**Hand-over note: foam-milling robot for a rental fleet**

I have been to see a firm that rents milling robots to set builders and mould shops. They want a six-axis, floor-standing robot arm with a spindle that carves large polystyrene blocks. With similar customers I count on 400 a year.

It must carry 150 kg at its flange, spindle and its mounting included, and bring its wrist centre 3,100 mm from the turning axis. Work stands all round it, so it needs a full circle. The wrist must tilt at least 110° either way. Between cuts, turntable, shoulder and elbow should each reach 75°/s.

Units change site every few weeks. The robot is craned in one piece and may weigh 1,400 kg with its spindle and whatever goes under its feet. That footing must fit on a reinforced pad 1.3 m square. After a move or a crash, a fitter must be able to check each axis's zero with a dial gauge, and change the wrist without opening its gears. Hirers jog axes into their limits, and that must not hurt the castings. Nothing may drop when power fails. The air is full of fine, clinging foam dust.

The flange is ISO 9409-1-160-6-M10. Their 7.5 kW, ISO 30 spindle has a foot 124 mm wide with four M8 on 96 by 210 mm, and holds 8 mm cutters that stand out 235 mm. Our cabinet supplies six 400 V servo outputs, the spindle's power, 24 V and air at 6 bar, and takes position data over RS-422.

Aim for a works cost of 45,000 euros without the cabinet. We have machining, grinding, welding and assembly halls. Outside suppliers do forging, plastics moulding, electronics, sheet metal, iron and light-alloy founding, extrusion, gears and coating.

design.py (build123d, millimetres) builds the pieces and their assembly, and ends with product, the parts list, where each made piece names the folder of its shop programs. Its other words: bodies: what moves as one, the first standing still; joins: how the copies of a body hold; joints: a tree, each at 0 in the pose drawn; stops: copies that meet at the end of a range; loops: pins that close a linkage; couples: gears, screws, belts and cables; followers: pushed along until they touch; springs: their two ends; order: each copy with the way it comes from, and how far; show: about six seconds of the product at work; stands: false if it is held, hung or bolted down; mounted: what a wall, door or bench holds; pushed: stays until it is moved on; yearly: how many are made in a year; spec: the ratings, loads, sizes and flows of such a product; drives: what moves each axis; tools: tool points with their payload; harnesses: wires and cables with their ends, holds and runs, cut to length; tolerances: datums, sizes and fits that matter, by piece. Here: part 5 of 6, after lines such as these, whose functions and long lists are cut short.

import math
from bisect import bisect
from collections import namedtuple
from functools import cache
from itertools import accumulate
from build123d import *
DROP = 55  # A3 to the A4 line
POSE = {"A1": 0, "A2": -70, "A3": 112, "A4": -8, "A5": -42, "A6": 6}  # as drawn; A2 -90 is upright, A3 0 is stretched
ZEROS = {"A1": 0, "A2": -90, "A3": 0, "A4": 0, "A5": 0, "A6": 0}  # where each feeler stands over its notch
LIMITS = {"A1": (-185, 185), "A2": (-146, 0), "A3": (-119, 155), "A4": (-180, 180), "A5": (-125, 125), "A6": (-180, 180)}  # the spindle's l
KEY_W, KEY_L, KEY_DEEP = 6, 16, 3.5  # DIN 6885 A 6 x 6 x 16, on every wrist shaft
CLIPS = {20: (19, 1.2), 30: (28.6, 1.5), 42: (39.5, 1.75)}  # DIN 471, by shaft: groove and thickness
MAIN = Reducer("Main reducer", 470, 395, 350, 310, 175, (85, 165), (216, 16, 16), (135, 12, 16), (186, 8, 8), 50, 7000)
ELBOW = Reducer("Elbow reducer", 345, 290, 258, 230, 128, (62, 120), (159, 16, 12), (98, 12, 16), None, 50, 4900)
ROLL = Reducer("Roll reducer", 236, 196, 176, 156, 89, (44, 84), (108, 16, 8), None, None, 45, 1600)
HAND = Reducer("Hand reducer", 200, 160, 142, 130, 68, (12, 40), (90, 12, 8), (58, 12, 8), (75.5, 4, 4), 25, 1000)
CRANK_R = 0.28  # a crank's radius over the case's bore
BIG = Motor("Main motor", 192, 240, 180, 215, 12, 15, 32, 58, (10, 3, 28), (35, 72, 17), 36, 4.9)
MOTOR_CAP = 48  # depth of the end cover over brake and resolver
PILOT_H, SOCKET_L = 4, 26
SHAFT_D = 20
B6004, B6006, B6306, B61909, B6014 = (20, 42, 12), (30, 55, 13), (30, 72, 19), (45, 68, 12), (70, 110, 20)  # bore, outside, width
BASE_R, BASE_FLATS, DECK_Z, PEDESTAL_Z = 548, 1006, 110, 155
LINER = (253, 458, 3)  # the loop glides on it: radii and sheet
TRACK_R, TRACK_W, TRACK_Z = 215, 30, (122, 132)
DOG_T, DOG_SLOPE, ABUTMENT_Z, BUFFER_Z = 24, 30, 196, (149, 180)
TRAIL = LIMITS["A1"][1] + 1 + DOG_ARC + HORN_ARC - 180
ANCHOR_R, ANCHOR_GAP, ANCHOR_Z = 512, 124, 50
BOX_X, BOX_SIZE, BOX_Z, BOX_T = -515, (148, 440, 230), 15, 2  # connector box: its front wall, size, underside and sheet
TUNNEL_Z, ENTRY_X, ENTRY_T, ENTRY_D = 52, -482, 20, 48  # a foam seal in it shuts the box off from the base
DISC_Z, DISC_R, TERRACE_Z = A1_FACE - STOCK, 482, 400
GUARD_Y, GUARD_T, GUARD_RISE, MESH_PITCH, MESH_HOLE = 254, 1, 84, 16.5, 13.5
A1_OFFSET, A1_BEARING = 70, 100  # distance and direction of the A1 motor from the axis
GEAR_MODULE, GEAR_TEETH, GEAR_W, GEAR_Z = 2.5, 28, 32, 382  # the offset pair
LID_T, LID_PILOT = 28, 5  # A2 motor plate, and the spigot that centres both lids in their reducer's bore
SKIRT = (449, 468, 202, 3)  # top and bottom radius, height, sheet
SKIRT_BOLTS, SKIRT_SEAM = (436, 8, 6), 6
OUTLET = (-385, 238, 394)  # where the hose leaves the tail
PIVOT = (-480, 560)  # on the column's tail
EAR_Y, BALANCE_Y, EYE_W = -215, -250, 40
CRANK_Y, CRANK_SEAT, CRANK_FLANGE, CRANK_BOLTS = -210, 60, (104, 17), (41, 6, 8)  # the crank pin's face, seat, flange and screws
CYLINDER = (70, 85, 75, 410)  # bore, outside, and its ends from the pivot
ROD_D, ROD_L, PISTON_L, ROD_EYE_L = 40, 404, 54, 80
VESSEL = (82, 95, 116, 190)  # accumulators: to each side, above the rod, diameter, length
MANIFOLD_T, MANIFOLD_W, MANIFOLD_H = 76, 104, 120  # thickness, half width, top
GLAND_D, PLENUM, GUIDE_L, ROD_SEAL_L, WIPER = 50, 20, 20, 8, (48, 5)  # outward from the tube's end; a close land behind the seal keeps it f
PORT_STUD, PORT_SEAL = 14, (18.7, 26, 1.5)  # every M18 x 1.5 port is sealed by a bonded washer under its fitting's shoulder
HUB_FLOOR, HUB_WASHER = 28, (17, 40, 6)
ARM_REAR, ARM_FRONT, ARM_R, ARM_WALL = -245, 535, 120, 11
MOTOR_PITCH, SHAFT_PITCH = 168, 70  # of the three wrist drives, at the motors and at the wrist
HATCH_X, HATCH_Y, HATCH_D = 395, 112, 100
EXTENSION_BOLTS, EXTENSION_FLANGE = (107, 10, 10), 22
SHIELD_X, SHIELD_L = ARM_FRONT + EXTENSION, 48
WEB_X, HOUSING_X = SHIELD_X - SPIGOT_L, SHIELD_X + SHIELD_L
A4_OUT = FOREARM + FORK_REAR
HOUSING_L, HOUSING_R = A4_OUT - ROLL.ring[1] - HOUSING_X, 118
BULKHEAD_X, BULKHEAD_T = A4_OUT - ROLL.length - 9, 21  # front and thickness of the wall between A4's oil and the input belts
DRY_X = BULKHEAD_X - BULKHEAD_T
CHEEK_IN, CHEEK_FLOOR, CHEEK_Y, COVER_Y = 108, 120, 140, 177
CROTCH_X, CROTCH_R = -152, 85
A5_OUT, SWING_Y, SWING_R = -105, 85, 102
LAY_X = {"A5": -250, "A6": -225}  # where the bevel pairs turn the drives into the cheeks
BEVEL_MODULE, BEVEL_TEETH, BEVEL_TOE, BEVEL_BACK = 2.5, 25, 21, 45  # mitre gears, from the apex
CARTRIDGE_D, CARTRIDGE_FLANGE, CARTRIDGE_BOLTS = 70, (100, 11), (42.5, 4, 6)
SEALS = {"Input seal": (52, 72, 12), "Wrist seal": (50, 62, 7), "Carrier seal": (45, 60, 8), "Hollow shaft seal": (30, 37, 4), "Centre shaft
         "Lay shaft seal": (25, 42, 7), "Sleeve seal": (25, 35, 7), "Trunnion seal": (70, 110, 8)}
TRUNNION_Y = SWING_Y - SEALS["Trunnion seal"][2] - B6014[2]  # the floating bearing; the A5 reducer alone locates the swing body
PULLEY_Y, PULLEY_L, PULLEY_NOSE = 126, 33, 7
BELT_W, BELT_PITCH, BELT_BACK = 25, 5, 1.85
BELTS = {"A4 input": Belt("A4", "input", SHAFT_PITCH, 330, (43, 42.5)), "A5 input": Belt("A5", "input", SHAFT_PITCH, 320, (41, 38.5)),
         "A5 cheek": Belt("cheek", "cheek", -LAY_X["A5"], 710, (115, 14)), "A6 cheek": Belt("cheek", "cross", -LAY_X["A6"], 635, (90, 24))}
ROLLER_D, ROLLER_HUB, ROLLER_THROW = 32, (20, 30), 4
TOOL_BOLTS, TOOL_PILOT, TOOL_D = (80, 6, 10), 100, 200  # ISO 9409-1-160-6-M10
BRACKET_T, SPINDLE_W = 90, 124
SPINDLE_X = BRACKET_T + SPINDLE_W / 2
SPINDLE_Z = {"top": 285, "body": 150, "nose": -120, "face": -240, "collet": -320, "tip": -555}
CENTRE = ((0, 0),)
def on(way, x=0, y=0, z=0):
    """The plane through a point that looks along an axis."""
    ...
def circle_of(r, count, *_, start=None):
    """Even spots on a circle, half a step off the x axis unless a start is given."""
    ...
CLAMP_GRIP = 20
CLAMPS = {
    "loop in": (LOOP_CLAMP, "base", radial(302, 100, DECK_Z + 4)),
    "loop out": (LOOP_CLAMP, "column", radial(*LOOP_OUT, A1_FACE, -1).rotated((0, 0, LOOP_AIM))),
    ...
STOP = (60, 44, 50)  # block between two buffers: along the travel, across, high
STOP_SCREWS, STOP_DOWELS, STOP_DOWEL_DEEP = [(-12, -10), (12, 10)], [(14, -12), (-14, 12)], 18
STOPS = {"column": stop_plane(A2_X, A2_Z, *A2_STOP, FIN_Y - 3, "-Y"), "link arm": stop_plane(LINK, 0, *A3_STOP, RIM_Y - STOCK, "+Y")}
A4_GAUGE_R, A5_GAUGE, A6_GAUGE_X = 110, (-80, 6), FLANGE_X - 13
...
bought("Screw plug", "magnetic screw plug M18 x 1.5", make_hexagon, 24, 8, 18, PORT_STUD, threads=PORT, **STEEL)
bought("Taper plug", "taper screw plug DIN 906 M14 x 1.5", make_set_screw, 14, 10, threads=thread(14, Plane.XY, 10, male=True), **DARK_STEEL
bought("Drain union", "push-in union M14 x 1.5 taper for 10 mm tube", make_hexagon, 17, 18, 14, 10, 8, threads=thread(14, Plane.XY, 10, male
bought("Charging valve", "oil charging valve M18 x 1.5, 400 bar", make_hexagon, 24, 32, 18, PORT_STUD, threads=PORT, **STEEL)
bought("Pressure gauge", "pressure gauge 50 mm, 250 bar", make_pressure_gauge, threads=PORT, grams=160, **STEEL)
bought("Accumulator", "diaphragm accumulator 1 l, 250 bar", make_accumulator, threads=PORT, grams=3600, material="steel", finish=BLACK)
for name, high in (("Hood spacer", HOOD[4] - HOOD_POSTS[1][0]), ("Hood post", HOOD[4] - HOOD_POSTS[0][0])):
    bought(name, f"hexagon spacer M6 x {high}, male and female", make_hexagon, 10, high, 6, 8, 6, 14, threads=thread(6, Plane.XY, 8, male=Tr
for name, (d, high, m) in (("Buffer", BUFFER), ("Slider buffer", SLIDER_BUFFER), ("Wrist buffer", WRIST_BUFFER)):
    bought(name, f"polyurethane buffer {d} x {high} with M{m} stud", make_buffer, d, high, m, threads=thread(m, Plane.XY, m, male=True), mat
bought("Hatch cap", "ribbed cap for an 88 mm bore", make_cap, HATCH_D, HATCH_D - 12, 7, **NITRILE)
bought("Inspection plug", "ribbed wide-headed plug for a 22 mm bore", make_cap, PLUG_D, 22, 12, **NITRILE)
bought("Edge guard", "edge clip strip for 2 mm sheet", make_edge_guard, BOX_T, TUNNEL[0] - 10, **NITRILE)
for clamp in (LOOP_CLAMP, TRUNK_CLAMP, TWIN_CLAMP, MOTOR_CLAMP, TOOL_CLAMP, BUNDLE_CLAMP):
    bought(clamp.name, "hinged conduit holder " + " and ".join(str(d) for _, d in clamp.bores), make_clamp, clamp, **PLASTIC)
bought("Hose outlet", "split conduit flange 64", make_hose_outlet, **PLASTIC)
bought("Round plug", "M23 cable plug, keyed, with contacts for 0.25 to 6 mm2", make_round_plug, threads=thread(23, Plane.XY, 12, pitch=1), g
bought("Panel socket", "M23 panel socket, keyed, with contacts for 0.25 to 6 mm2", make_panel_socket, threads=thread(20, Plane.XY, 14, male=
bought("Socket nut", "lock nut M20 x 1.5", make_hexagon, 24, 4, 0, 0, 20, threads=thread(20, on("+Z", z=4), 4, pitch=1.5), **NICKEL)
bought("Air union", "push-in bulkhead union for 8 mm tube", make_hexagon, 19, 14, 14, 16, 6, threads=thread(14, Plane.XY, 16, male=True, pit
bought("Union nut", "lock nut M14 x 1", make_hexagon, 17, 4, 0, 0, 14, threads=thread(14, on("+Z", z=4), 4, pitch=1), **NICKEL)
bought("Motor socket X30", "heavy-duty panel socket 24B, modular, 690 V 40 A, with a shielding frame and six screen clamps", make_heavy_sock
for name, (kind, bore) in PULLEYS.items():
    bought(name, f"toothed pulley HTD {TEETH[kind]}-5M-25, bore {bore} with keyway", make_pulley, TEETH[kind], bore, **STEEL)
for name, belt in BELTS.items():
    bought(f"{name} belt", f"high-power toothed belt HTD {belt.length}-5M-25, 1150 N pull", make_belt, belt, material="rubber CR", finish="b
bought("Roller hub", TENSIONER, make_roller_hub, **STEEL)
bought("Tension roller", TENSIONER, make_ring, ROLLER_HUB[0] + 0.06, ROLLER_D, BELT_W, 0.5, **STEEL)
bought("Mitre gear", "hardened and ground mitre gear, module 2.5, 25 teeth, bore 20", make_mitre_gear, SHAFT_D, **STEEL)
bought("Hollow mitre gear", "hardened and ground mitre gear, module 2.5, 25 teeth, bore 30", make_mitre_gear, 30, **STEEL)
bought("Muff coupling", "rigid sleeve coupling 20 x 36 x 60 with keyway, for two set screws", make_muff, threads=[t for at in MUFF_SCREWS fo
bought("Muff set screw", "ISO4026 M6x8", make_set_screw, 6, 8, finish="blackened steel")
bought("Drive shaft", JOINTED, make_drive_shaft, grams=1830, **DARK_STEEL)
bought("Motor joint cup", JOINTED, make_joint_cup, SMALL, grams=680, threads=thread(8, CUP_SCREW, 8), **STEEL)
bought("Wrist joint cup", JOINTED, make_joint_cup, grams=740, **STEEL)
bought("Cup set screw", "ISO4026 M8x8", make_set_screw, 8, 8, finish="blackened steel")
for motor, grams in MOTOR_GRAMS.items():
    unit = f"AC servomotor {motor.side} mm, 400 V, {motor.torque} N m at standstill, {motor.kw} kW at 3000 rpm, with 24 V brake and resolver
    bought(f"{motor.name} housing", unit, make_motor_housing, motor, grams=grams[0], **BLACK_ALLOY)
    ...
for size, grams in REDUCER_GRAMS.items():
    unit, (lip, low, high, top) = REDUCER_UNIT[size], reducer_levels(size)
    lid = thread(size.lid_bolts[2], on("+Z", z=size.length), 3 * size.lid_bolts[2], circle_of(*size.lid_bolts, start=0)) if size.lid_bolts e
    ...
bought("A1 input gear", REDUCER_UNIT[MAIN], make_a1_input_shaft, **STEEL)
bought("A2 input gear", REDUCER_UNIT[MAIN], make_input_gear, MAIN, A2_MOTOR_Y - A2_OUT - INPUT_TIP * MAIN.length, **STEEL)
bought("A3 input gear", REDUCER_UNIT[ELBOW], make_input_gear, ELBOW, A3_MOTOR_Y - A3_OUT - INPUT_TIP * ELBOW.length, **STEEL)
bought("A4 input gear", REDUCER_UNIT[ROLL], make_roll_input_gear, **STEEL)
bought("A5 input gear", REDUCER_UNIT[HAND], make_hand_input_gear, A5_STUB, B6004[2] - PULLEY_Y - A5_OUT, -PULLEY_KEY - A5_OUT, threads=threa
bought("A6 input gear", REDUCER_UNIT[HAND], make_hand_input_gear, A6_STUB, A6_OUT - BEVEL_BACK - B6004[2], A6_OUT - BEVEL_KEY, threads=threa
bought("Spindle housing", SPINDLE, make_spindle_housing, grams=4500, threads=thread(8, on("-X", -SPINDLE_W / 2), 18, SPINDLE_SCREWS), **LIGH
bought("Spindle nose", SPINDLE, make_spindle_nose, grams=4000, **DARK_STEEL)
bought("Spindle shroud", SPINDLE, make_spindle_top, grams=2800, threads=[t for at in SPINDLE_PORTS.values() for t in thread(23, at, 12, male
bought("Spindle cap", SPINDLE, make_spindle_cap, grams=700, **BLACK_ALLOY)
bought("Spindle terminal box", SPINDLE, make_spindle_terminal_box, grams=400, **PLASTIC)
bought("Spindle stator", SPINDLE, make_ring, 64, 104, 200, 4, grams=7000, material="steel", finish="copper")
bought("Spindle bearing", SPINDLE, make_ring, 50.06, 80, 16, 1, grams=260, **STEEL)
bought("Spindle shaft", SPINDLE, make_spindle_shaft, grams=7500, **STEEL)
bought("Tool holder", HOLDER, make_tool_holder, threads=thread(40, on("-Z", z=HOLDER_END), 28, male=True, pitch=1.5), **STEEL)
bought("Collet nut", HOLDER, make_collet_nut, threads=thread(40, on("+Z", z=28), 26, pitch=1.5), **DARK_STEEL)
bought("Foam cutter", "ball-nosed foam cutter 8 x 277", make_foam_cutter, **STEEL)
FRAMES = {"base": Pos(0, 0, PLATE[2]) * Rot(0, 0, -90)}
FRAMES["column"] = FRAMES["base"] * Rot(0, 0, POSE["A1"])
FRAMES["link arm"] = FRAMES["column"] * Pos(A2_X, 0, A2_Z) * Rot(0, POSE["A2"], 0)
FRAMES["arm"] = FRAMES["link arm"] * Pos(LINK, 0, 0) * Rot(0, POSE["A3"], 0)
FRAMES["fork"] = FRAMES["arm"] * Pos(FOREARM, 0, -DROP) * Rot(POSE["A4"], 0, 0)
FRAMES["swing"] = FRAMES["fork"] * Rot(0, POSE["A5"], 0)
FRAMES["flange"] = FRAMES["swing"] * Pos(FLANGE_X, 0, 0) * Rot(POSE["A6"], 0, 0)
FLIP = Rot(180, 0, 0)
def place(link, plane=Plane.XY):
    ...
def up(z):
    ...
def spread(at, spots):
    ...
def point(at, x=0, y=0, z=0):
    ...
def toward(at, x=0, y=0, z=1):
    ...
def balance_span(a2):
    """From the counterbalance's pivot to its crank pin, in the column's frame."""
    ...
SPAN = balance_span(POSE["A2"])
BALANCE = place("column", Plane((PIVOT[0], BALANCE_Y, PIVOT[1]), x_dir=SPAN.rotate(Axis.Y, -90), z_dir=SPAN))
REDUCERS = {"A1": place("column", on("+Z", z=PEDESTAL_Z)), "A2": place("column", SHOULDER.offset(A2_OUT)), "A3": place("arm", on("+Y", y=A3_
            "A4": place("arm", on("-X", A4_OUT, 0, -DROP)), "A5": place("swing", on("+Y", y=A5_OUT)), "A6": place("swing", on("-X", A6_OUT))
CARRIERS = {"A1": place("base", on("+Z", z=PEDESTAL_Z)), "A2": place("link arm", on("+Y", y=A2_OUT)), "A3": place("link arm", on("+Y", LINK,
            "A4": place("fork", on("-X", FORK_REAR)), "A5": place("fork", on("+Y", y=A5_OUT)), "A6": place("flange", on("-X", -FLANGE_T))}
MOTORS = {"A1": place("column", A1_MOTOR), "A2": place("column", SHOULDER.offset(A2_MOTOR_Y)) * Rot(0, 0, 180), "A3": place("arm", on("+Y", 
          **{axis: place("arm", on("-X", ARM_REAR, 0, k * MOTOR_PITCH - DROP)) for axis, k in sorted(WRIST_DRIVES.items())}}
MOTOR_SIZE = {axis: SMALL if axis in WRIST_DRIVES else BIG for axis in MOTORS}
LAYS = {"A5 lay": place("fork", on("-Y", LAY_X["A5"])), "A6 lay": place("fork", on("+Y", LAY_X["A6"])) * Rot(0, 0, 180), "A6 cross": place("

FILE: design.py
HOLLOW = place("fork", on("-X", LAY_X["A5"])) * Rot(0, 0, 180)
SHAFT_LINES = {axis: place("arm", on("+X", 0, 0, k * SHAFT_PITCH - DROP)) for axis, k in WRIST_DRIVES.items()}

SHAFT_TURN = {"A4": 0, "A5": 0, "A6": POSE["A4"]}  # A6's whole line is keyed to its mitre gear in the fork
JOINTED_SHAFTS = {axis: place("arm", Plane((CV_REAR, 0, k * MOTOR_PITCH - DROP), x_dir=(0, 1, 0), z_dir=(CV_FRONT - CV_REAR, 0, k * (SHAFT_PITCH - MOTOR_PITCH))))
                  for axis, k in WRIST_DRIVES.items()}
MUFF_AT = SHAFT_LINES["A6"] * up(MUFF_X) * Rot(0, 0, SHAFT_TURN["A6"])
SLIDER = FRAMES["base"] * Rot(0, 0, 180)
SKIRT_AT = place("column", on("-Z", z=DISC_Z - SKIRT[3]))
SPINDLE_AT = FRAMES["flange"] * Pos(SPINDLE_X, 0, 0)
PANEL = place("base", on("+X", PANEL_X, 0, BOX_MID))  # looks into the box
BOARD_PLACE = PANEL * Pos(*BOARD_AT, BOARD_STAND)

# ================================================================ putting it together
PLACES, BODIES, JOINS, ORDER, TAGS, ROLLERS = {name: [] for name in PIECES}, {"base": []}, [], [], {}, {}


def copy(piece, link, at):
    PLACES[piece].append(at)
    BODIES.setdefault(link, []).append(latest(piece))
    return latest(piece)


def latest(piece):
    return f"{piece}-{len(PLACES[piece])}"


def put(piece, link, at, travel=0, way=(0, 0, 1), press=None, tag=None, **more):
    """One step. The copies come in over travel, along a direction of their own place."""
    places = at if isinstance(at, list) else [at]
    names = [copy(piece, link, p) for p in places]
    JOINS.extend([name, latest(press), "press"] for name in names if press)
    TAGS[tag] = names[0]
    return arriving(names, places[0], travel, way, **more)


def arriving(names, at=None, travel=0, way=(0, 0, 1), **more):
    return {"put": names, **({"from": toward(at, *(v * math.copysign(1, travel) for v in way)), "travel": abs(travel)} if travel else {}), **more}


def group(name, steps, *arrival, **more):
    """Builds the steps aside, and gives the step that brings the result in."""
    ORDER.append({"group": name, "steps": steps})
    return arriving(["@" + name], *arrival, **more)


def screws(m, length, link, at, spots=CENTRE, kind="Screw"):
    return put(f"{kind} M{m}x{length}", link, spread(at, spots), length + m + 2)


def from_the_side(piece, link, at, spots, travel):
    """Fasteners round a tube: each is brought in toward the tube's axis, and then along it."""
    return [put(piece, link, at * Pos(*spot), path=[toward(at, z=travel), toward(at, *spot, 0)]) for spot in spots]


def end_screw(link, at, washer="End washer M8"):
    return [put(washer, link, at, 10), screws(8, 16, link, at * up(2), kind="Button screw")]


def key(link, at, d, z, shaft):
    return put("Wrist key", link, at * on_shaft(d, z).location * up(-KEY_DEEP), 10, press=shaft)


def bearing(number, inner, outer, at, travel):
    return arriving([copy(f"Bearing {number} inner ring", inner, at), copy(f"Bearing {number} outer ring", outer, at)], at, travel)


def circlips(link, at, d, heights, travel):
    return [put(f"Circlip {d}", link, at * up(z), travel) for z in heights]


def retainers(at, bearings, size=B6004):
    spots = retainer_spots(bearings, size)
    return [put("End washer M6", "arm", spread(at, spots), 10), screws(6, 10, "arm", at * up(1.6), spots, "Button screw")]


def tensioner(belt, link, at, hand=1, spacer="Roller spacer"):
    """at: the belt's frame, on the roller's seat."""
    u, v = BELTS[belt].roller
    high, length, bolt = SPACERS[spacer][2], ROLLER_HUB[1], at * Pos(u + ROLLER_THROW, hand * v, 0)
    hub = at * Pos(u, hand * v, high)
    ROLLERS[belt] = (link, hub)
    unit = [copy("Roller hub", link, hub), copy("Tension roller", f"{belt} roller", hub * up((length - BELT_W) / 2))]
    TAGS[f"{belt} roller"] = unit[1]
    return [put(spacer, link, bolt, 120), arriving(unit, hub, 110), put("End washer M6", link, bolt * up(high + length), 10), screws(6, high + length + 10, link, bolt * up(high + length + 1.6))]


def taper_plugs(at, link, mouths):
    return [put("Taper plug", link, at * mouth.location, 16) for mouth in mouths]


def sealed(piece, link, at, spots=CENTRE):
    """Fittings in their ports, each on a bonded washer."""
    return [put("Port seal", link, spread(at, spots), 10), put(piece, link, spread(at * up(PORT_SEAL[2]), spots), 20)]


def with_ring(piece, link, at, travel, ring, z):
    return group(piece.lower(), [put(piece, link, at), put(ring, link, at * up(z), -20)], at, travel)


def pressed(first, second):
    """A press fit between the last copies of two pieces."""
    JOINS.append([latest(first), latest(second), "press"])


def reducer(size, axis, case_link, carrier_link, *inputs):
    lip, low, high, top = reducer_levels(size)
    case, carrier = REDUCERS[axis], CARRIERS[axis]
    parts = [("case", case_link, case), ("carrier", carrier_link, carrier), ("seal", case_link, case * up(lip + 0.5)),
             *[("bearing", case_link, case * up(z)) for z in (low - 0.18 * size.length - 0.05, high + 0.05)],
             *[("disc", carrier_link, carrier * up(z)) for z in (low, (low + high) / 2)],
             *[("crank", carrier_link, at) for at in spread(carrier, circle_of(CRANK_R * size.bore, 3, start=0))]]
    names = [copy(f"{size.name} {part}", link, at) for part, link, at in parts]
    TAGS[f"{axis} case"], TAGS[f"{axis} crank"] = names[0], names[-1]
    return arriving(names + [copy(f"{axis} input gear", f"{axis} input", at) for at in inputs])


def case_ring(size, axis, link):
    return put(f"{size.name} O-ring", link, REDUCERS[axis] * up(size.ring[1] + CASE_RING), 40)


def pinion_bearing(axis, link):
    return put("Pinion bearing", link, CARRIERS[axis] * up(PINION_BEARING_Z), -60, press="Hand reducer carrier")


def output_screws(size, axis, link):
    at, spots = CARRIERS[axis] * up(-HUB_FLOOR) * FLIP, circle_of(*size.out_bolts)
    return [put("Reducer washer", link, spread(at, spots), 20), screws(16, 60, link, at * up(HUB_WASHER[2]), spots)]


def case_screws(size, axis, link, length, but=()):
    m = size.case_bolts[2]
    return screws(m, length, link, REDUCERS[axis] * up(size.ring[0] + m + 1) * FLIP, [spot for spot in circle_of(*size.case_bolts) if spot not in but])


def servomotor(axis, link, rotor_link, turn=0):
    motor, at = MOTOR_SIZE[axis], MOTORS[axis]
    rear = motor.length - MOTOR_CAP
    parts = [("stator", 0), ("housing", 0), ("end cover", 0), ("sockets", 0), ("bearing", 22 - motor.bearing[2]), ("bearing", rear - 18), ("brake", rear), ("resolver", rear + 26)]
    names = [copy(f"{motor.name} {part}", link, at * up(z)) for part, z in parts] + [copy(f"{motor.name} rotor", rotor_link, at * Rot(0, 0, turn))]
    TAGS[f"{axis} stator"], TAGS[f"{axis} sockets"], TAGS[f"{axis} rotor"] = names[0], names[3], names[-1]
    return arriving(names)


def motor_fixings(axis, link):
    motor, at = MOTOR_SIZE[axis], MOTORS[axis]
    return [screws(motor.bolt, 30, link, at * up(motor.flange), circle_of(motor.circle / 2, 4)),
            *[put("Round plug", link, at * mouth.location, 16, tag=f"{axis} {use} plug") for use, mouth in zip(("power", "resolver"), motor_sockets(motor))]]


def geared_motor(axis, link):
    at, floor = MOTORS[axis], MOTORS[axis] * up(-94) * FLIP
    steps = [servomotor(axis, link, f"{axis} rotor"), put(f"{axis} input gear", f"{axis} rotor", at, -70),
             put("Sealing washer", f"{axis} rotor", floor, 160), screws(12, 55, f"{axis} rotor", floor * up(1.5))]
    return [group(f"{axis} motor", steps, at, 320), *motor_fixings(axis, link)]


def hose_clamp(name):
    clamp, link, plane = CLAMPS[name]
    return [put(clamp.name, link, place(link, plane), 60, tag=name), screws(6, 30, link, place(link, plane) * up(CLAMP_GRIP), circle_of(clamp.screws / 2, 2, start=0))]


def buffer_stop(link):
    at = place(link, STOPS[link])
    steps = [put("Stop block", link, at), *[put("Buffer", link, at * f.at.location, 10) for f in STOP_CUTS[-2:]]]
    return [put("Stop dowel", link, spread(at * up(-STOP_DOWEL_DEEP), STOP_DOWELS), 30, press=link.capitalize()), group(f"{link} stop", steps, at, 80),
            screws(12, 55, link, at * up(STOP[2] - 13), STOP_SCREWS)]


def zeroing(axis):
    link, at, feeler = GAUGES[axis][0], place(*GAUGES[axis]), f"{axis} feeler"
    pin = [put("Feeler", feeler, at, tag=feeler), put("Feeler clip", feeler, at * up(FEELER_CLIPS[1]), -8, (1, 0, 0))]
    steps = [put("Zeroing cartridge", link, at, tag=f"{axis} cartridge"), put("Feeler spring", link, at * up(SPRING_Z[0]), 30, tag=f"{axis} spring"), group(feeler, pin, at, 70),
             put("Feeler clip", feeler, at * up(FEELER_CLIPS[0]), -10, (1, 0, 0), tag=f"{axis} clip")]
    return [group(f"{axis} cartridge", steps, at, 36), put("Cartridge cap", link, at * up(GAUGE_COLLAR), 24)]


def build_turntable():
    a1, centre = REDUCERS["A1"], REDUCERS["A1"] * Rot(0, 0, A1_BEARING)
    lid = place("column", on("+Z", z=GEARBOX_Z + GEARBOX_FLANGE))
    port, dog = CARRIERS["A1"] * Pos(*CARRIER_PORT[0], -6) * FLIP, place("column", on("-Z", z=DOG_Z - DOG_T))
    shaft = [
        put("A1 input gear", "A1 input", centre),
        put("A1 key", "A1 input", centre * on_shaft(BIG.shaft, GEAR_Z + GEAR_W / 2 - PEDESTAL_Z).location * up(-5), 12, press="A1 input gear"),
        put("A1 gear", "A1 input", centre * up(GEAR_Z - PEDESTAL_Z), 60, press="A1 input gear"),
    ]
    for link, z, travel in (("base", FOOT_BEARING, -20), ("column", GEARBOX_ROOF - PEDESTAL_Z, 20)):
        shaft.append(bearing("6004", "A1 input", link, centre * up(z), travel))
        pressed("Bearing 6004 inner ring", "A1 input gear")
    unit = [
        reducer(MAIN, "A1", "column", "base"),
        put("Drain union", "base", port, 16),
        group("A1 input shaft", shaft, a1, 150),
        put("Lid O-ring", "column", a1 * up(MAIN.length + 1.15), 120),
        put("A1 gear housing", "column", place("column"), 130),
        screws(8, 30, "column", lid, LID_SCREWS),
        *sealed("Screw plug", "column", place("column", FILLER)),
    ]
    lugs = [group(f"skirt lug {n}", [put("Skirt lug", "column", SKIRT_AT * lug), put("Clinch nut", "column", SKIRT_AT * at.offset(LUG_SHEET.t).location, 8, press="Skirt lug")], SKIRT_AT, 20)
            for n, (lug, at) in enumerate(zip(LUGS, LUG_FACES), 1)]
    column = [
        put("Column", "column", place("column")),
        put("Pivot pin", "column", place("column", on("-Y", PIVOT[0], EAR_Y, PIVOT[1])), 90, press="Column"),
        put("Large eyebolt", "column", place("column", RIGHT_EYEBOLT), 36),
        group("A1 gear unit", unit, a1, -160),
        case_screws(MAIN, "A1", "column", 90, DOG_SCREWS),
        put("Stop dowel", "column", spread(dog * up(-DOG_T - 20), DOG_DOWELS), 30, press="Main reducer case"),
        put("A1 dog", "column", place("column"), -90),
        screws(16, 130, "column", dog, DOG_SCREWS),
        *[step for name in ("loop out", "side", "front") for step in hose_clamp(name)],
        put("Lug spacer", "column", spread(SKIRT_AT * up(-SKIRT[3]), circle_of(*SKIRT_BOLTS)), 10),
        *lugs,
        screws(6, 16, "column", SKIRT_AT * up(LUG_SHEET.t), circle_of(*SKIRT_BOLTS), "Button screw"),
    ]
    stand = [
        put("Base", "base", place("base")),
        put("Drain union", "base", place("base", DRAIN.offset(-DRAIN_WALL).reverse()), 16),
        *taper_plugs(FRAMES["base"], "base", [DRAIN]),
        put("Zeroing post", "base", place("base", POST), 30, press="Base"),
        put("Loop liner", "base", place("base") * up(DECK_Z), 210),
        screws(6, 16, "base", place("base") * up(DECK_Z + LINER[2]), LINER_SCREWS, "Button screw"),
        group("stop slider", [put("Stop slider", "slider", SLIDER), *[put("Slider buffer", "slider", SLIDER * at.location, 10) for at in SLIDER_ENDS]], SLIDER, 120),
        *hose_clamp("loop in"),
        group("column", column, a1, 260),
        *output_screws(MAIN, "A1", "base"),
    ]
    pads = [place("base", at) for at in ANCHORS]
    ORDER.extend([
        put("Foundation plate", "base", [at * up(-ANCHOR_Z) for at in pads]),
        group("turntable", stand, a1, 100),
        put("Locating pin", "base", [at * up(-ANCHOR_Z - 20) for at in pads[::2]], 80, press="Base"),
        put("Anchor washer", "base", [p for at in pads for p in spread(at, ANCHOR_SPOTS)], 60),
        put("Anchor bolt", "base", [p for at in pads for p in spread(at * up(4), ANCHOR_SPOTS)], 100),
    ])

def build_connector_box():
    wall = place("base", Plane((BOX_X, 0, BOX_MID), x_dir=(0, 0, 1), z_dir=(-1, 0, 0)))
    box = [put("Connector box", "base", wall * legs_of(BOX_SHEET)[2].location.inverse()),
           put("Clinch nut", "base", spread(PANEL * up(2 * BOX_T + GASKET_GAP), PANEL_SCREWS), 10, press="Connector box"),
           *[put("Box end", "base", place("base", on(way, BOX_X - BOX_SIZE[0] / 2, side * BOX_SIZE[1] / 2, BOX_MID)), 20) for way, side in (("+Y", 1), ("-Y", -1))],
           put("Edge guard", "base", place("base", on("+Z", BOX_X - BOX_T / 2, 0, BOX_HOLE[0])) * Rot(0, 0, 90), 12)]
    JOINS.extend([["Edge guard-1", "Connector box-1", "clamp"], *[[f"Box end-{n}", "Connector box-1", "weld"] for n in (1, 2)]])
    ORDER.append(put("Cable entry", "base", place("base", on("+X", ENTRY_X, 0, TUNNEL_Z)), -70, press="Base"))
    ORDER.extend([group("connector box", box, wall, 60),
                  put("Screw M8x16", "base", spread(place("base", on("-X", BOX_X - BOX_T)), [(y, -z) for y, z in BOX_SCREWS]), BOX_SIZE[0] + 30)])


def build_connector_panel():
    inside = PANEL * up(BOX_T)
    outward = lambda spots, z=0: [at * up(z) * FLIP for at in spread(PANEL, spots)]
    heavy_screws = [(HEAVY_AT[0] + u, HEAVY_AT[1] + v) for u, v in HEAVY_SCREWS]
    panel = [
        put("Connector panel", "base", PANEL * legs_of(PANEL_SHEET)[1].location.inverse()),
        put("Board standoff", "base", spread(PANEL, STANDOFFS), -14, press="Connector panel"),
        put("Panel gasket", "base", inside, 40),
        put("Motor socket X30", "base", outward([HEAVY_AT]), 30),
        put("Screw M4x16", "base", outward(heavy_screws, -4), 24),
        put("Nut M4", "base", spread(inside, heavy_screws), 16),
        put("Panel socket", "base", outward(ROUND_AT.values()), 20),
        put("Socket nut", "base", spread(inside, ROUND_AT.values()), 20),
        put("Air union", "base", outward(AIR_AT), 20),
        put("Union nut", "base", spread(inside, AIR_AT), 20),
        put("Screw M8x30", "base", outward([EARTH_AT]), 40, tag="earth stud"),
        put("Nut M8", "base", spread(inside, [EARTH_AT]), 32),
        put("Nut M8", "base", spread(inside * up(6.8 + 1), [EARTH_AT]), 32),  # clamps the earth wire's ring
        put("Resolver board", "base", BOARD_PLACE, 40),
        screws(3, 6, "base", BOARD_PLACE * up(BOARD[2]), BOARD_SCREWS),
    ]
    JOINS.append(["Panel gasket-1", "Connector panel-1", "glue"])  # self-adhesive
    ORDER.extend([group("connector panel", panel, PANEL, -170), put("Button screw M5x10", "base", outward(PANEL_SCREWS), 16)])


def build_shoulder():
    a2, plate = REDUCERS["A2"], REDUCERS["A2"] * up(MAIN.length)
    unit = [
        reducer(MAIN, "A2", "column", "link arm"),
        *taper_plugs(CARRIERS["A2"], "link arm", [on("-Z", *CARRIER_PORT[0], -6)]),
        put("Lid O-ring", "column", plate * up(1.15), 20),
        put("A2 motor plate", "column", plate, 40),
        screws(8, 45, "column", plate * up(LID_T), LID_SCREWS),
        put("Input seal", "column", plate * up(11), 30, press="A2 motor plate"),
        *sealed("Screw plug", "column", plate * up(LID_T), OIL_PLUG + OIL_DRAIN),
    ]
    turn = A1_BEARING + 180 / GEAR_TEETH
    shaft = MOTORS["A1"] * Rot(0, 0, turn) * up(-BIG.reach - 1)
    motor = [
        servomotor("A1", "column", "A1 rotor", turn),
        put("Gear spacer", "A1 rotor", shaft * up(GEAR_W), -70),
        put("A1 gear", "A1 rotor", shaft, -50),  # a push fit, which spares the motor's bearings
        put("Shaft end plate", "A1 rotor", shaft * FLIP, 20),
        screws(12, 30, "A1 rotor", shaft * FLIP * up(END_PLATE_T)),
    ]
    crank = place("link arm", CRANK_FACE.offset(-CRANK_FOOT))
    link = [put("Link arm", "link arm", place("link arm")), put("Crank pin", "link arm", crank, 90, press="Link arm"),
            screws(8, 30, "link arm", crank * up(CRANK_COLLAR - 9), circle_of(*CRANK_BOLTS)), *buffer_stop("link arm")]
    ORDER.extend([
        group("A2 gear unit", unit, a2, -300),
        case_screws(MAIN, "A2", "column", 90),
        group("A1 motor", motor, MOTORS["A1"], 640),
        *motor_fixings("A1", "column"),
        *geared_motor("A2", "column"),
        *buffer_stop("column"),
        group("link arm", link, a2, -200),
        *output_screws(MAIN, "A2", "link arm"),
    ])


def build_counterbalance():
    eye = BALANCE * up(SPAN.length)
    shank = eye * up(-ROD_EYE_L - ROD_L)
    bush = on("+Y", y=-EYE_W / 2).location
    hood = BALANCE * Plane((0, 0, 0), x_dir=(0, 0, 1), z_dir=(1, 0, 0)).location
    piston = [put("Piston rod", "rod", shank), put("Piston", "rod", shank * up(-PISTON_L), -40),
              *[put(name, "rod", shank * up(z + 0.15 - PISTON_L), travel) for name, (_, z, _), travel in zip(("Wear band", "Piston seal", "Wear band"), PISTON_GROOVES, (-20, -36, 470))]]
    head = [
        put("Manifold", "cylinder", BALANCE),
        put("Rod seal", "cylinder", BALANCE * up(LAND_Z + 1 - ROD_SEAL_L), -70),
        put("Rod guide", "cylinder", BALANCE * up(GUIDE_Z), -60, press="Manifold"),
        put("Rod wiper", "cylinder", BALANCE * up(MANIFOLD_Z + MANIFOLD_T - WIPER[1]), 12, press="Manifold"),
        *sealed("Accumulator", "cylinder", BALANCE * up(MANIFOLD_Z) * FLIP, VESSEL_SPOTS),
        *sealed("Charging valve", "cylinder", BALANCE * on("+X", MANIFOLD_H, 0, GALLERY_Z).location),
        *sealed("Pressure gauge", "cylinder", BALANCE * on("+Y", VESSEL[1], MANIFOLD_W, GALLERY_Z).location),
        *sealed("Screw plug", "cylinder", BALANCE * on("-Y", VESSEL[1], -MANIFOLD_W, GALLERY_Z).location),
    ]
    cylinder = [
        put("Cylinder foot", "cylinder", BALANCE),
        put("Eye bush", "cylinder", BALANCE * bush, 50, press="Cylinder foot"),
        put("Tie rod", "cylinder", spread(BALANCE * up(CYLINDER[2] - 12 + STUDS["Tie rod"][1]), TIE_SPOTS), 30),
        put("Cylinder tube", "cylinder", BALANCE, 420),
        put("Tube O-ring", "cylinder", BALANCE * up(CYLINDER[3] - 7), 90),
        group("piston", piston, BALANCE, 400),
        group("manifold", head, BALANCE, 400),
        put("Nut M12", "cylinder", spread(BALANCE * up(MANIFOLD_Z + MANIFOLD_T), TIE_SPOTS), 24),
        put("Rod eye", "rod", eye, 40),
        put("Eye bush", "rod", eye * bush, 50, press="Rod eye"),
        put("Hood post", "cylinder", BALANCE * on("+X", *HOOD_POSTS[0]).location, 12),
        put("Hood spacer", "cylinder", [BALANCE * on("+X", *post).location for post in HOOD_POSTS[1:]], 12),
        put("Counterbalance hood", "cylinder", hood, 130),
        put("End washer M6", "cylinder", spread(hood * HOOD_CUTS[0].at.location, HOOD_CUTS[0].spots), 10),
        screws(6, 16, "cylinder", hood * HOOD_CUTS[0].at.location * up(1.6), HOOD_CUTS[0].spots, "Button screw"),
    ]
    ORDER.append(group("counterbalance", cylinder, BALANCE, 120, (0, 1, 0)))
    for link, pin in zip(("column", "link arm"), PLACES["Pivot pin"] + PLACES["Crank pin"]):
        ORDER.extend([put("End washer M16", link, pin * up(PIN_TOP), 10), screws(16, 25, link, pin * up(PIN_TOP + 3))])


def build_arm():
    a3, extension = REDUCERS["A3"], FRAMES["arm"] * Pos(ARM_FRONT, 0, -DROP)
    arm = [
        put("Arm", "arm", place("arm")),
        put("Input seal", "arm", MOTORS["A3"] * up(-PILOT_H - 13), 30, press="Arm"),
        group("A3 reducer", [reducer(ELBOW, "A3", "arm", "link arm"), case_ring(ELBOW, "A3", "arm")], a3, -80),
        case_screws(ELBOW, "A3", "arm", 70),
        *taper_plugs(FRAMES["arm"], "arm", ARM_PLUGS),
    ]
    # The wrist's three shafts slide through these bearings
    tube = [put("Arm extension", "arm", extension), *[bearing("6004", f"{axis} shaft", "arm", line * up(ARM_FRONT - 6), -20) for axis, line in SHAFT_LINES.items()],
            *retainers(extension * on("-X", -6).location, SHAFT_SPOTS)]
    centre = SHAFT_LINES["A6"]
    ORDER.extend([
        group("arm", arm, a3, 150),
        *output_screws(ELBOW, "A3", "link arm"),
        *geared_motor("A3", "arm"),
        group("extension", tube, centre, 40),
        *from_the_side("Screw M10x40", "arm", centre * up(ARM_FRONT + EXTENSION_FLANGE), circle_of(*EXTENSION_BOLTS, start=0), 42),
        put("Wrist stud", "arm", spread(centre * up(SHIELD_X - 25 + STUDS["Wrist stud"][1]), LONG_STUDS), 30),
        put("Wrist dowel", "arm", spread(centre * up(SHIELD_X - 12), WRIST_DOWELS), 20, press="Arm extension"),
    ])


def lay_cartridge(link, sleeve):
    """A lay shaft on two bearings with its mitre gear, pushed into a cheek."""
    at = LAYS[link]
    shaft = [put("Lay shaft", link, at), bearing("6004", link, "fork", at * up(BEVEL_BACK), -40)]
    steps = [
        put("Bearing cartridge", "fork", sleeve),
        put("Cartridge O-ring", "fork", sleeve * up(CARTRIDGE_RING), -80),
        group(f"{link} shaft", shaft, at, 120),
        put("Lay shaft seal", "fork", sleeve * up(CARTRIDGE_SEAL), 60, press="Bearing cartridge"),
        bearing("6004", link, "fork", at * up(PULLEY_Y - B6004[2]), 50),
        put("Bore circlip", "fork", sleeve * up(PULLEY_Y), 40),
        key(link, at, SHAFT_D, BEVEL_KEY, "Lay shaft"),
        key(link, at, SHAFT_D, PULLEY_KEY, "Lay shaft"),
        put("Mitre gear", link, at, -30, tag=f"{link} gear"),
        *end_screw(link, at * up(BEVEL_TOE) * FLIP),
    ]
    return [group(f"{link} cartridge", steps, at, 140), screws(6, 16, "fork", sleeve * up(CARTRIDGE_TOP - 6), circle_of(*CARTRIDGE_BOLTS)),
            put("Cross pulley" if link == "A6 cross" else "Cheek pulley", link, at * up(PULLEY_Y), 40, tag=f"{link} pulley")]


def swing_steps():
    apex = place("swing", on("+X"))
    snout = [put("A6 bearing flange", "swing", apex), bearing("6004", "A6 input", "swing", apex * up(BEVEL_BACK), 100),
             put("Bore circlip", "swing", apex * up(BEVEL_BACK + B6004[2]), 100)]
    unit = [
        reducer(HAND, "A6", "swing", "flange", REDUCERS["A6"]),
        pinion_bearing("A6", "flange"),
        case_ring(HAND, "A6", "swing"),
        group("A6 bearing flange", snout, apex, -130),
        screws(4, 16, "swing", apex * up(SNOUT_TOP - 8) * FLIP, circle_of(*HAND.lid_bolts, start=0)),
        key("A6 input", apex, SHAFT_D, BEVEL_KEY, "A6 input gear"),
        put("Mitre gear", "A6 input", apex, -30, tag="A6 input mitre"),
        *end_screw("A6 input", apex * up(BEVEL_TOE) * FLIP),
    ]
    return [
        put("Swing body", "swing", place("swing")),
        bearing("6014", "fork", "swing", place("swing", on("+Y", y=TRUNNION_Y)), 36),
        put("Trunnion seal", "swing", place("swing", on("+Y", y=TRUNNION_Y + B6014[2])), 16, press="Swing body"),
        group("A6 gear unit", unit, apex, 170),
        case_screws(HAND, "A6", "swing", 35),
        group("A5 reducer", [reducer(HAND, "A5", "swing", "fork"), pinion_bearing("A5", "fork"), case_ring(HAND, "A5", "swing")], REDUCERS["A5"], -80),
        case_screws(HAND, "A5", "swing", 35),
        *taper_plugs(FRAMES["swing"], "swing", SWING_PLUGS),
    ]


def input_shaft(axis):
    rear, front, middle = INPUT_SHAFTS[axis]
    line, link, name = SHAFT_LINES[axis] * Rot(0, 0, SHAFT_TURN[axis]), f"{axis} shaft", f"{axis} input shaft"
    return [put(name, link, line * up(rear)), key(link, line, SHAFT_D, middle, name)]


def fork_steps():
    apex, a5 = place("fork", on("+X", LAY_X["A6"])), place("fork", on("-Y"))
    centre = [put("Centre shaft", "A6 shaft", MUFF_AT), key("A6 shaft", MUFF_AT, SHAFT_D, CENTRE_KEYS[1], "Centre shaft"),
              *circlips("A6 shaft", MUFF_AT, SHAFT_D, [CENTRE_CLIP], -420), put("Mitre gear", "A6 shaft", apex, 50, tag="A6 shaft gear")]
    hollow = [
        put("Hollow shaft", "A5 hollow", HOLLOW),
        put("Steady bearing", "A5 hollow", HOLLOW * up(STEADY_Z), 24, press="Hollow shaft"),
        put("Centre shaft seal", "A5 hollow", HOLLOW * up(STEADY_Z + STEADY[2] + 1), 10, press="Hollow shaft"),
        key("A5 hollow", HOLLOW, 30, BEVEL_KEY, "Hollow shaft"),
        put("Hollow mitre gear", "A5 hollow", HOLLOW, -30),
        *circlips("A5 hollow", HOLLOW, 30, HOLLOW_CLIPS[:1], -10),
        bearing("6306", "A5 hollow", "fork", HOLLOW * up(HOLLOW_BEARING), 260),
        *circlips("A5 hollow", HOLLOW, 30, HOLLOW_CLIPS[1:2], 240),
    ]
    steps = [
        put("Fork", "fork", place("fork")),
        group("centre shaft", centre, apex, -200),
        bearing("6004", "A6 shaft", "fork", apex * up(BEVEL_BACK), 40),
        *end_screw("A6 shaft", apex * up(BEVEL_BACK + B6004[2])),
        with_ring("Bearing plug", "fork", place("fork", on("+X", CROTCH_X)), 24, "Plug O-ring", PLUG_RING),
        *[put("Set screw", "fork", place("fork", at.offset(PLUG_WAIST / 2 + 16 - abs(at.origin.Z))), 36) for at in CROTCH_SCREWS],
        *[put("Wrist buffer", "fork", place("fork", at), 10) for at in FORK_BUFFERS],
        *taper_plugs(FRAMES["fork"], "fork", FORK_PLUGS),
        group("hollow shaft", hollow, HOLLOW, 780),
        group("swing body", swing_steps(), apex, 260),
        with_ring("Centring sleeve", "fork", a5, 50, "Pilot O-ring", -A5_OUT - PILOT_RING),
        put("Sleeve seal", "fork", a5 * up(-A5_OUT), 40, press="Centring sleeve"),
        screws(8, 30, "fork", a5 * up(SLEEVE_TOP), circle_of(*HAND.out_bolts)),
        group("A5 input gear", [put("A5 input gear", "A5 input", CARRIERS["A5"]), bearing("6004", "A5 input", "fork", a5 * up(PULLEY_Y - B6004[2]), 50),
                                key("A5 input", a5, SHAFT_D, PULLEY_KEY, "A5 input gear")], a5, 110),
        put("Bore circlip", "fork", a5 * up(PULLEY_Y), 40),
        put("Cheek pulley", "A5 input", a5 * up(PULLEY_Y), 40, tag="A5 input pulley"),
        *lay_cartridge("A6 cross", place("fork", on("+Y"))),
        *zeroing("A5"),
    ]
    for axis, (way, _) in CHEEKS.items():
        cheek, lay = place("fork", on(way)), LAYS[f"{axis} lay"]
        steps += [
            *lay_cartridge(f"{axis} lay", lay),
            put(f"{axis} cheek belt", "fork", cheek * Pos(LAY_X[axis], 0, PULLEY_Y + PULLEY_NOSE + 0.5), 40),
            *end_screw(f"{axis} lay", lay * up(PULLEY_Y + PULLEY_L), "Belt guide"),
            *end_screw("A5 input" if axis == "A5" else "A6 cross", cheek * up(PULLEY_Y + PULLEY_L)),
            *tensioner(f"{axis} cheek", "fork", cheek * Pos(LAY_X[axis], 0, CHEEK_FLOOR + 1)),
            put("Cheek cover", "fork", cheek * up(CHEEK_Y), 50),
            screws(6, 30, "fork", cheek * up(CHEEK_Y + COVER_GRIP), COVER_SCREWS),
            put("Hatch cap", "fork", cheek * Pos(CAP_X, 0, COVER_Y - 2), 16, press="Cheek cover"),
        ]
    return steps


def belt_room_steps():
    """All of it goes in from the rear, and the belts are tensioned last."""
    centre = SHAFT_LINES["A6"]
    web = centre * up(WEB_X) * FLIP
    steps = [bearing("61909", "A4 input", "arm", centre * up(DRY_X), -170), *retainers(centre * up(DRY_X) * FLIP, CENTRE, B61909),
             put("Pulley spacer", "A4 input", centre * up(INPUT_X["A4"]), -170)]
    for axis, link, shaft, bore, turn in (("A4", "A4 input", "A4 input gear", 42, 0), ("A5", "A5 hollow", "Hollow shaft", 30, 180 - POSE["A4"])):
        hub, line, driver, clips = centre * up(INPUT_X[axis]) * FLIP * Rot(0, 0, turn), SHAFT_LINES[axis], f"{axis} shaft", INPUT_CLIPS[axis]
        unit = [*input_shaft(axis), *circlips(driver, line, SHAFT_D, clips[3:5], 80), bearing("6004", driver, "arm", line * up(DRY_X), 20), *circlips(driver, line, SHAFT_D, clips[5:], 10)]
        steps += [
            *circlips(link, hub, bore, [-CLIPS[bore][1]] * (axis == "A5"), 600),
            key(link, hub, bore, PULLEY_L / 2, shaft),
            put(f"{axis} pulley", link, hub, 600),
            *circlips(link, hub, bore, [PULLEY_L], 600),
            group(f"{axis} input shaft", unit, line, -180),
            put(f"{axis} input belt", "arm", centre * up(INPUT_X[axis] - PULLEY_L + 0.5) * Rot(0, 0, 90 * WRIST_DRIVES[axis]), -600),
            put("Input pulley", driver, line * up(INPUT_X[axis] - PULLEY_L - PULLEY_NOSE), -600, tag=f"{driver} pulley"),
            *circlips(driver, line, SHAFT_D, (clips[2], clips[1]), -600),
        ]
    steps += [
        put("Bearing shield", "arm", FRAMES["arm"] * Pos(SHIELD_X, 0, -DROP), -560, (1, 0, 0)),
        screws(6, 50, "arm", centre * up(SHIELD_X + SHIELD_HEADS) * FLIP, SHORT_STUDS),
        bearing("6006", "A5 hollow", "arm", centre * up(WEB_X), -500),
        *retainers(web, CENTRE, B6006),
    ]
    for axis, clips in INPUT_CLIPS.items():
        steps += [bearing("6004", f"{axis} shaft", "arm", SHAFT_LINES[axis] * up(WEB_X), -500), *circlips(f"{axis} shaft", SHAFT_LINES[axis], SHAFT_D, clips[:1], -500)]
    steps += retainers(web, INPUT_SPOTS)
    for axis, spacer in (("A4", "Roller spacer"), ("A5", "Roller post")):
        steps += tensioner(f"{axis} input", "arm", centre * up(BULKHEAD_X - ROLLER_SEAT) * Rot(0, 0, 90 * WRIST_DRIVES[axis]) * FLIP, -1, spacer)
    return steps

def build_wrist():
    centre, flange = SHAFT_LINES["A6"], place("flange", on("+X"))
    shell, steps = FRAMES["arm"] * Pos(HOUSING_X, 0, -DROP), fork_steps()
    roll = [reducer(ROLL, "A4", "arm", "fork", REDUCERS["A4"]),
            put("Wrist dowel", "arm", spread(centre * up(HOUSING_X + HOUSING_L - 12), CASE_DOWELS), -20, press="Roll reducer case"),
            put("Flange dowel", "fork", spread(CARRIERS["A4"] * up(-12), FORK_DOWELS), -20, press="Roll reducer carrier"),
            case_ring(ROLL, "A4", "arm"), put("Needle bearing", "A4 input", REDUCERS["A4"] * up(NEEDLE_Z), -50, press="A4 input gear"),
            put("Hollow shaft seal", "A4 input", REDUCERS["A4"] * up(NEEDLE_SEAL_Z), -30, press="A4 input gear"),
            put("Carrier seal", "fork", CARRIERS["A4"] * up(CARRIER_SEAL_Z), -30, press="Roll reducer carrier")]
    steps += [group("A4 reducer", roll, centre, -700), screws(12, 100, "fork", CARRIERS["A4"] * up(reducer_levels(ROLL)[3]), POST_BOLTS)]
    housing = [
        put("Wrist housing", "arm", shell),
        *taper_plugs(shell, "arm", HOUSING_PLUGS),
        put("Wrist seal", "arm", centre * up(BULKHEAD_X - SEALS["Wrist seal"][2]), 30, press="Wrist housing"),
        put("Reducer stud", "arm", spread(centre * up(HOUSING_X + HOUSING_L - 20 + STUDS["Reducer stud"][1]), SHORT_STUDS), 24),
        put("Wrist dowel", "arm", spread(centre * up(HOUSING_X - 12), WRIST_DOWELS), -20, press="Wrist housing"),
    ]
    dowelled = [put("Tool flange", "flange", flange), put("Flange dowel", "flange", spread(flange * up(-12), TOOL_DOWEL), 20, press="Tool flange"),
                put("Pilot O-ring", "flange", flange * up(-FLANGE_T - PILOT_RING), -20)]
    nuts = centre * up(A4_OUT - ROLL.ring[0])
    steps += [
        group("wrist housing", housing, centre, -240),
        *from_the_side("Nut M8", "arm", nuts, SHORT_STUDS, 14),
        *belt_room_steps(),
        key("A6 shaft", MUFF_AT, SHAFT_D, CENTRE_KEYS[0], "Centre shaft"),
        put("Muff coupling", "A6 shaft", MUFF_AT, -480),
        group("A6 input shaft", input_shaft("A6"), centre, -440),
        put("Muff set screw", "A6 shaft", [MUFF_AT * at.location for at in MUFF_SCREWS], 14),
        put("Inspection plug", "arm", shell * on("+Y", *PLUG_AT).location, 20, press="Wrist housing"),
        group("tool flange", dowelled, flange, 20),
        screws(8, 30, "flange", flange * up(-10), circle_of(*HAND.out_bolts)),
        put("Holder dowel", "swing", spread(place("swing", HOLDER_SEAT) * up(-HOLDER_DOWEL[1] / 2), HOLDER_DOWELS), 20, press="Swing body"),
        put("Cartridge holder", "swing", place("swing"), -30, (0, 1, 0)),
        screws(8, 45, "swing", place("swing", HOLDER_TOP)),
        *zeroing("A6"),
    ]
    ORDER.extend([group("wrist", steps, centre, 720), *from_the_side("Nut M8", "arm", nuts, LONG_STUDS, 14),
                  *from_the_side("Zeroing anvil", "arm", nuts, [(0, -A4_GAUGE_R)], 14)])
    pressed("Zeroing anvil", "Roll reducer case")
    for axis, k in sorted(WRIST_DRIVES.items()):
        shaft, line, jointed, turn = f"{axis} shaft", SHAFT_LINES[axis], JOINTED_SHAFTS[axis], Rot(0, 0, SHAFT_TURN[axis])
        rotor, middle = (f"{axis} rotor", f"{axis} jointed shaft") if k else (shaft, shaft)
        cup = place("arm", on("+X", CV_REAR, 0, k * MOTOR_PITCH - DROP)) * turn
        drive = [servomotor(axis, "arm", rotor, -SHAFT_TURN[axis]),
                 arriving([copy("Motor joint cup", rotor, cup), copy("Drive shaft", middle, jointed * turn),
                           copy("Wrist joint cup", shaft, line * up(CV_FRONT if k else STRAIGHT_FRONT) * turn * FLIP)], line, 60),
                 put("Cup set screw", rotor, cup * CUP_SCREW.location, 14)]
        way = [toward(line, z=-50), *[toward(line, 0, -10, 0)] * (k == 0), toward(jointed, z=-760)]
        ORDER.extend([group(f"{axis} motor", drive, path=way), *motor_fixings(axis, "arm")])


def build_spindle():
    z, flange = SPINDLE_Z, place("flange", on("+X"))
    parts = [("housing", 0), ("nose", 0), ("shroud", 0), ("cap", 0), ("terminal box", 0), ("stator", z["nose"] + 35),
             ("bearing", z["face"] + 14), ("bearing", z["face"] + 31), ("bearing", z["body"])]
    tool = [arriving([copy("Tool holder", "spindle", SPINDLE_AT * up(z["face"] - 4)), copy("Collet nut", "spindle", SPINDLE_AT * up(z["collet"]))]),
            put("Foam cutter", "spindle", SPINDLE_AT * up(z["tip"]), -50)]
    JOINS.extend([["Foam cutter-1", "Tool holder-1", "clamp"], ["Tool holder-1", "Spindle shaft-1", "clamp"]])  # by a collet and its nut, and by the drawbar's gripper
    bracket = [put("Spindle bracket", "flange", place("flange")), put("Flange dowel", "flange", spread(flange * up(BRACKET_T - 12), SPINDLE_DOWELS), 20, press="Spindle bracket")]
    ORDER.extend([
        group("spindle bracket", bracket, flange, 30),
        screws(10, 40, "flange", flange * up(BRACKET_GRIP), circle_of(*TOOL_BOLTS)),
        arriving([*[copy(f"Spindle {part}", "flange", SPINDLE_AT * up(height)) for part, height in parts], copy("Spindle shaft", "spindle", SPINDLE_AT)], flange, 60),
        *from_the_side("Screw M8x45", "flange", flange * up(BRACKET_SEATS) * FLIP, SPINDLE_SCREWS, BRACKET_T + 16),
        group("tool", tool, SPINDLE_AT, -70),
        *[put("Round plug", "flange", SPINDLE_AT * at.location, 16, tag=f"spindle {use} plug") for use, at in SPINDLE_PORTS.items()],
    ])


def build_covers():
    outlet, tail, guard = place("column", on("+Y", *OUTLET)), place("column", TAIL), place("column", SHOULDER.offset(GUARD_Y))
    ORDER.extend([
        *[step for axis in ("A1", "A2", "A3", "A4") for step in zeroing(axis)],
        put("Hatch cap", "arm", place("arm", on("+Y", HATCH_X, HATCH_Y, -DROP)), 20, press="Arm"),
        *[put("Eyebolt", "column", place("column", at), 34) for at in (EYEBOLTS[0].rotated((0, 0, 40)), SIDE_EYEBOLT)],
        put("Thread plug", "column", place("column", EYEBOLTS[1]), 16),
        put("Thread plug", "column", [*(place("column", on("+Y", x, y - 2, z)) for x, y, z in SIDE_BOSSES), place("column", REAR_PAD) * Pos(*REAR_BOSS)], 16),
        put("Screw plug", "column", place("column", LOOP_PORT), 20),
        put("Hose outlet", "column", outlet, path=[toward(outlet, z=12), toward(outlet, 0, -120, 20)]),
        screws(6, 16, "column", outlet * up(8), OUTLET_SCREWS),
        *[step for name in list(CLAMPS)[4:] for step in hose_clamp(name)],
        *[put("Skirt half", "column", SKIRT_AT * Rot(0, 0, turn), 500, (0, 1, 0)) for turn in (0, 180)],
        *[put("Button screw M5x10", "column", SKIRT_AT * at.location, 16) for at in SKIRT_SCREWS],
        put("Tail cover", "column", tail * Pos(0, TAIL_MID, 0) * legs_of(TAIL_SHEET)[0].location.inverse(), 40),
        screws(6, 10, "column", tail * up(TAIL_SHEET.t), TAIL_SCREWS, "Button screw"),
        put("Motor guard", "column", guard, 110),
        screws(6, 10, "column", guard * up(GUARD_T), GUARD_SCREWS, "Button screw"),
    ])


for build in (build_turntable, build_connector_box, build_shoulder, build_counterbalance, build_arm, build_wrist, build_spindle, build_covers, build_connector_panel):
    build()


# ================================================================ motion
def hinge(name, carrier, link, at, axis=(0, 0, 1), **more):
    return {"name": name, "type": "hinge", "on": carrier, "moves": link, "at": point(at), "axis": toward(at, *axis), **more}


def couple(follows, drive, between, ratio=None, **more):
    return {"follows": follows, "drive": drive, "between": [TAGS.get(name, name) for name in between], **({"ratio": ratio} if ratio else {}), **more}


LINKS = list(FRAMES)
AXES = {"A1": (0, 0, 1), "A2": (0, 1, 0), "A3": (0, 1, 0), "A4": (1, 0, 0), "A5": (0, 1, 0), "A6": (1, 0, 0)}
STROKE = [balance_span(a2).length - SPAN.length for a2 in (-90, LIMITS["A2"][1])]
JOINTS = [
    *[hinge(axis, carrier, link, FRAMES[link], AXES[axis], range=[limit - POSE[axis] for limit in LIMITS[axis]]) for axis, carrier, link in zip(AXES, LINKS, LINKS[1:])],
    hinge("spindle", "flange", "spindle", SPINDLE_AT),
    hinge("cylinder", "column", "cylinder", BALANCE, (0, 1, 0)),
    {"name": "rod", "type": "slide", "on": "cylinder", "moves": "rod", "at": point(BALANCE, z=CYLINDER[3]), "axis": toward(BALANCE), "range": [STROKE[0] - 1, STROKE[1] + 1]},
    *[hinge(link, carrier, link, at) for link, carrier, at in (
        ("A1 input", "column", REDUCERS["A1"]), ("A1 rotor", "column", MOTORS["A1"]), ("A2 rotor", "column", MOTORS["A2"]), ("A3 rotor", "arm", MOTORS["A3"]),
        ("A4 input", "arm", REDUCERS["A4"] * FLIP), ("A5 input", "fork", CARRIERS["A5"] * FLIP), ("A5 lay", "fork", LAYS["A5 lay"]), ("A5 hollow", "fork", HOLLOW * FLIP),
        ("A6 input", "swing", REDUCERS["A6"] * FLIP), ("A6 cross", "swing", LAYS["A6 cross"]), ("A6 lay", "fork", LAYS["A6 lay"]), ("A6 shaft", "fork", SHAFT_LINES["A6"] * up(A4_OUT)))],
    *[hinge(f"{axis} {part}", "arm", f"{axis} {part}", at) for axis in INPUT_X
      for part, at in (("shaft", SHAFT_LINES[axis] * up(BULKHEAD_X)), ("jointed shaft", JOINTED_SHAFTS[axis]), ("rotor", MOTORS[axis] * FLIP))],
    *[hinge(f"{belt} roller", link, f"{belt} roller", at) for belt, (link, at) in ROLLERS.items()],
    hinge("slider", "base", "slider", SLIDER * up(TRACK_Z[0]), range=[-TRAIL, TRAIL]),
    *[{"name": f"{axis} feeler", "type": "slide", "on": link, "moves": f"{axis} feeler", "at": point(place(link, at)), "axis": toward(place(link, at), z=-1),
       "range": [0, FEELER_STROKE], "after": {axis: ZEROS[axis] - POSE[axis]}} for axis, (link, at) in GAUGES.items()],
]
NOTCHED = ("Zeroing post-1", "Column-1", "Arm-1", "Zeroing anvil-1", "Swing body-1", "Tool flange-1")
JOINT_STOPS = [
    *[{"joint": "slider", "at": side * TRAIL, "between": [f"Slider buffer-{n}", "Base-1"]} for n, side in enumerate((-1, 1), 1)],
    *[{"joint": f"{axis} feeler", "at": at, "between": pair} for axis, notched in zip(GAUGES, NOTCHED)
      for at, pair in ((0, [TAGS[f"{axis} clip"], TAGS[f"{axis} cartridge"]]), (FEELER_STROKE, [TAGS[f"{axis} feeler"], notched]))],
]
SPRINGS = [{"copy": TAGS[f"{axis} spring"], "from": [link, point(place(link, at), z=SPRING_Z[0])], "to": [f"{axis} feeler", point(place(link, at), z=SPRING_Z[1])]}
           for axis, (link, at) in GAUGES.items()]
# Each wrist train is coupled to its own axis. A4 also turns the A5 and A6 shafts, and A5 the A6 cross shaft, which the controller cancels
RATIO = {"A1": 210, "A2": 214, "A3": 214, "hand": 121}  # of the reducers, with the case held
COUPLES = [
    couple("A1 input", "A1", ("A1 input gear-1", "A1 crank"), -RATIO["A1"], unit=True),
    couple("A1 rotor", "A1 input", ("A1 gear-2", "A1 gear-1"), -1),
    couple("A2 rotor", "A2", ("A2 input gear-1", "A2 crank"), RATIO["A2"], unit=True),
    couple("A3 rotor", "A3", ("A3 input gear-1", "A3 crank"), -RATIO["A3"], unit=True),
    couple("A4 input", "A4", ("A4 input gear-1", "A4 crank"), RATIO["hand"], unit=True),
    couple("A4 shaft", "A4 input", ("A4 shaft pulley", "A4 pulley-1"), belt="A4 input belt-1"),
    couple("A5 input", "A5", ("A5 input gear-1", "A5 case"), RATIO["hand"] - 1, unit=True),  # the fork holds the carrier, and the case turns
    couple("A5 lay", "A5 input", ("A5 lay pulley", "A5 input pulley"), belt="A5 cheek belt-1"),
    couple("A5 hollow", "A5 lay", ("Hollow mitre gear-1", "A5 lay gear"), 1),
    couple("A5 shaft", "A5 hollow", ("A5 shaft pulley", "A5 pulley-1"), belt="A5 input belt-1"),
    *[c for n, axis in enumerate(INPUT_X, 1) for c in (couple(f"{axis} jointed shaft", f"{axis} shaft", (f"Drive shaft-{n}", f"Wrist joint cup-{n}"), 1),
                                                      couple(f"{axis} rotor", f"{axis} jointed shaft", (f"Motor joint cup-{n}", f"Drive shaft-{n}"), 1))],
    couple("A6 input", "A6", ("A6 input gear-1", "A6 crank"), RATIO["hand"], unit=True),
    couple("A6 cross", "A6 input", ("A6 cross gear", "A6 input mitre"), -1),
    couple("A6 lay", "A6 cross", ("A6 lay pulley", "A6 cross pulley"), belt="A6 cheek belt-1"),
    couple("A6 shaft", "A6 lay", ("A6 shaft gear", "A6 lay gear"), -1),
    *[couple(f"{belt} roller", shaft, (f"{belt} roller", f"{shaft} pulley"), belt=f"{belt} belt-1", crossed=True)
      for belt, shaft in zip(BELTS, ("A4 shaft", "A5 shaft", "A5 lay", "A6 lay"))],
]
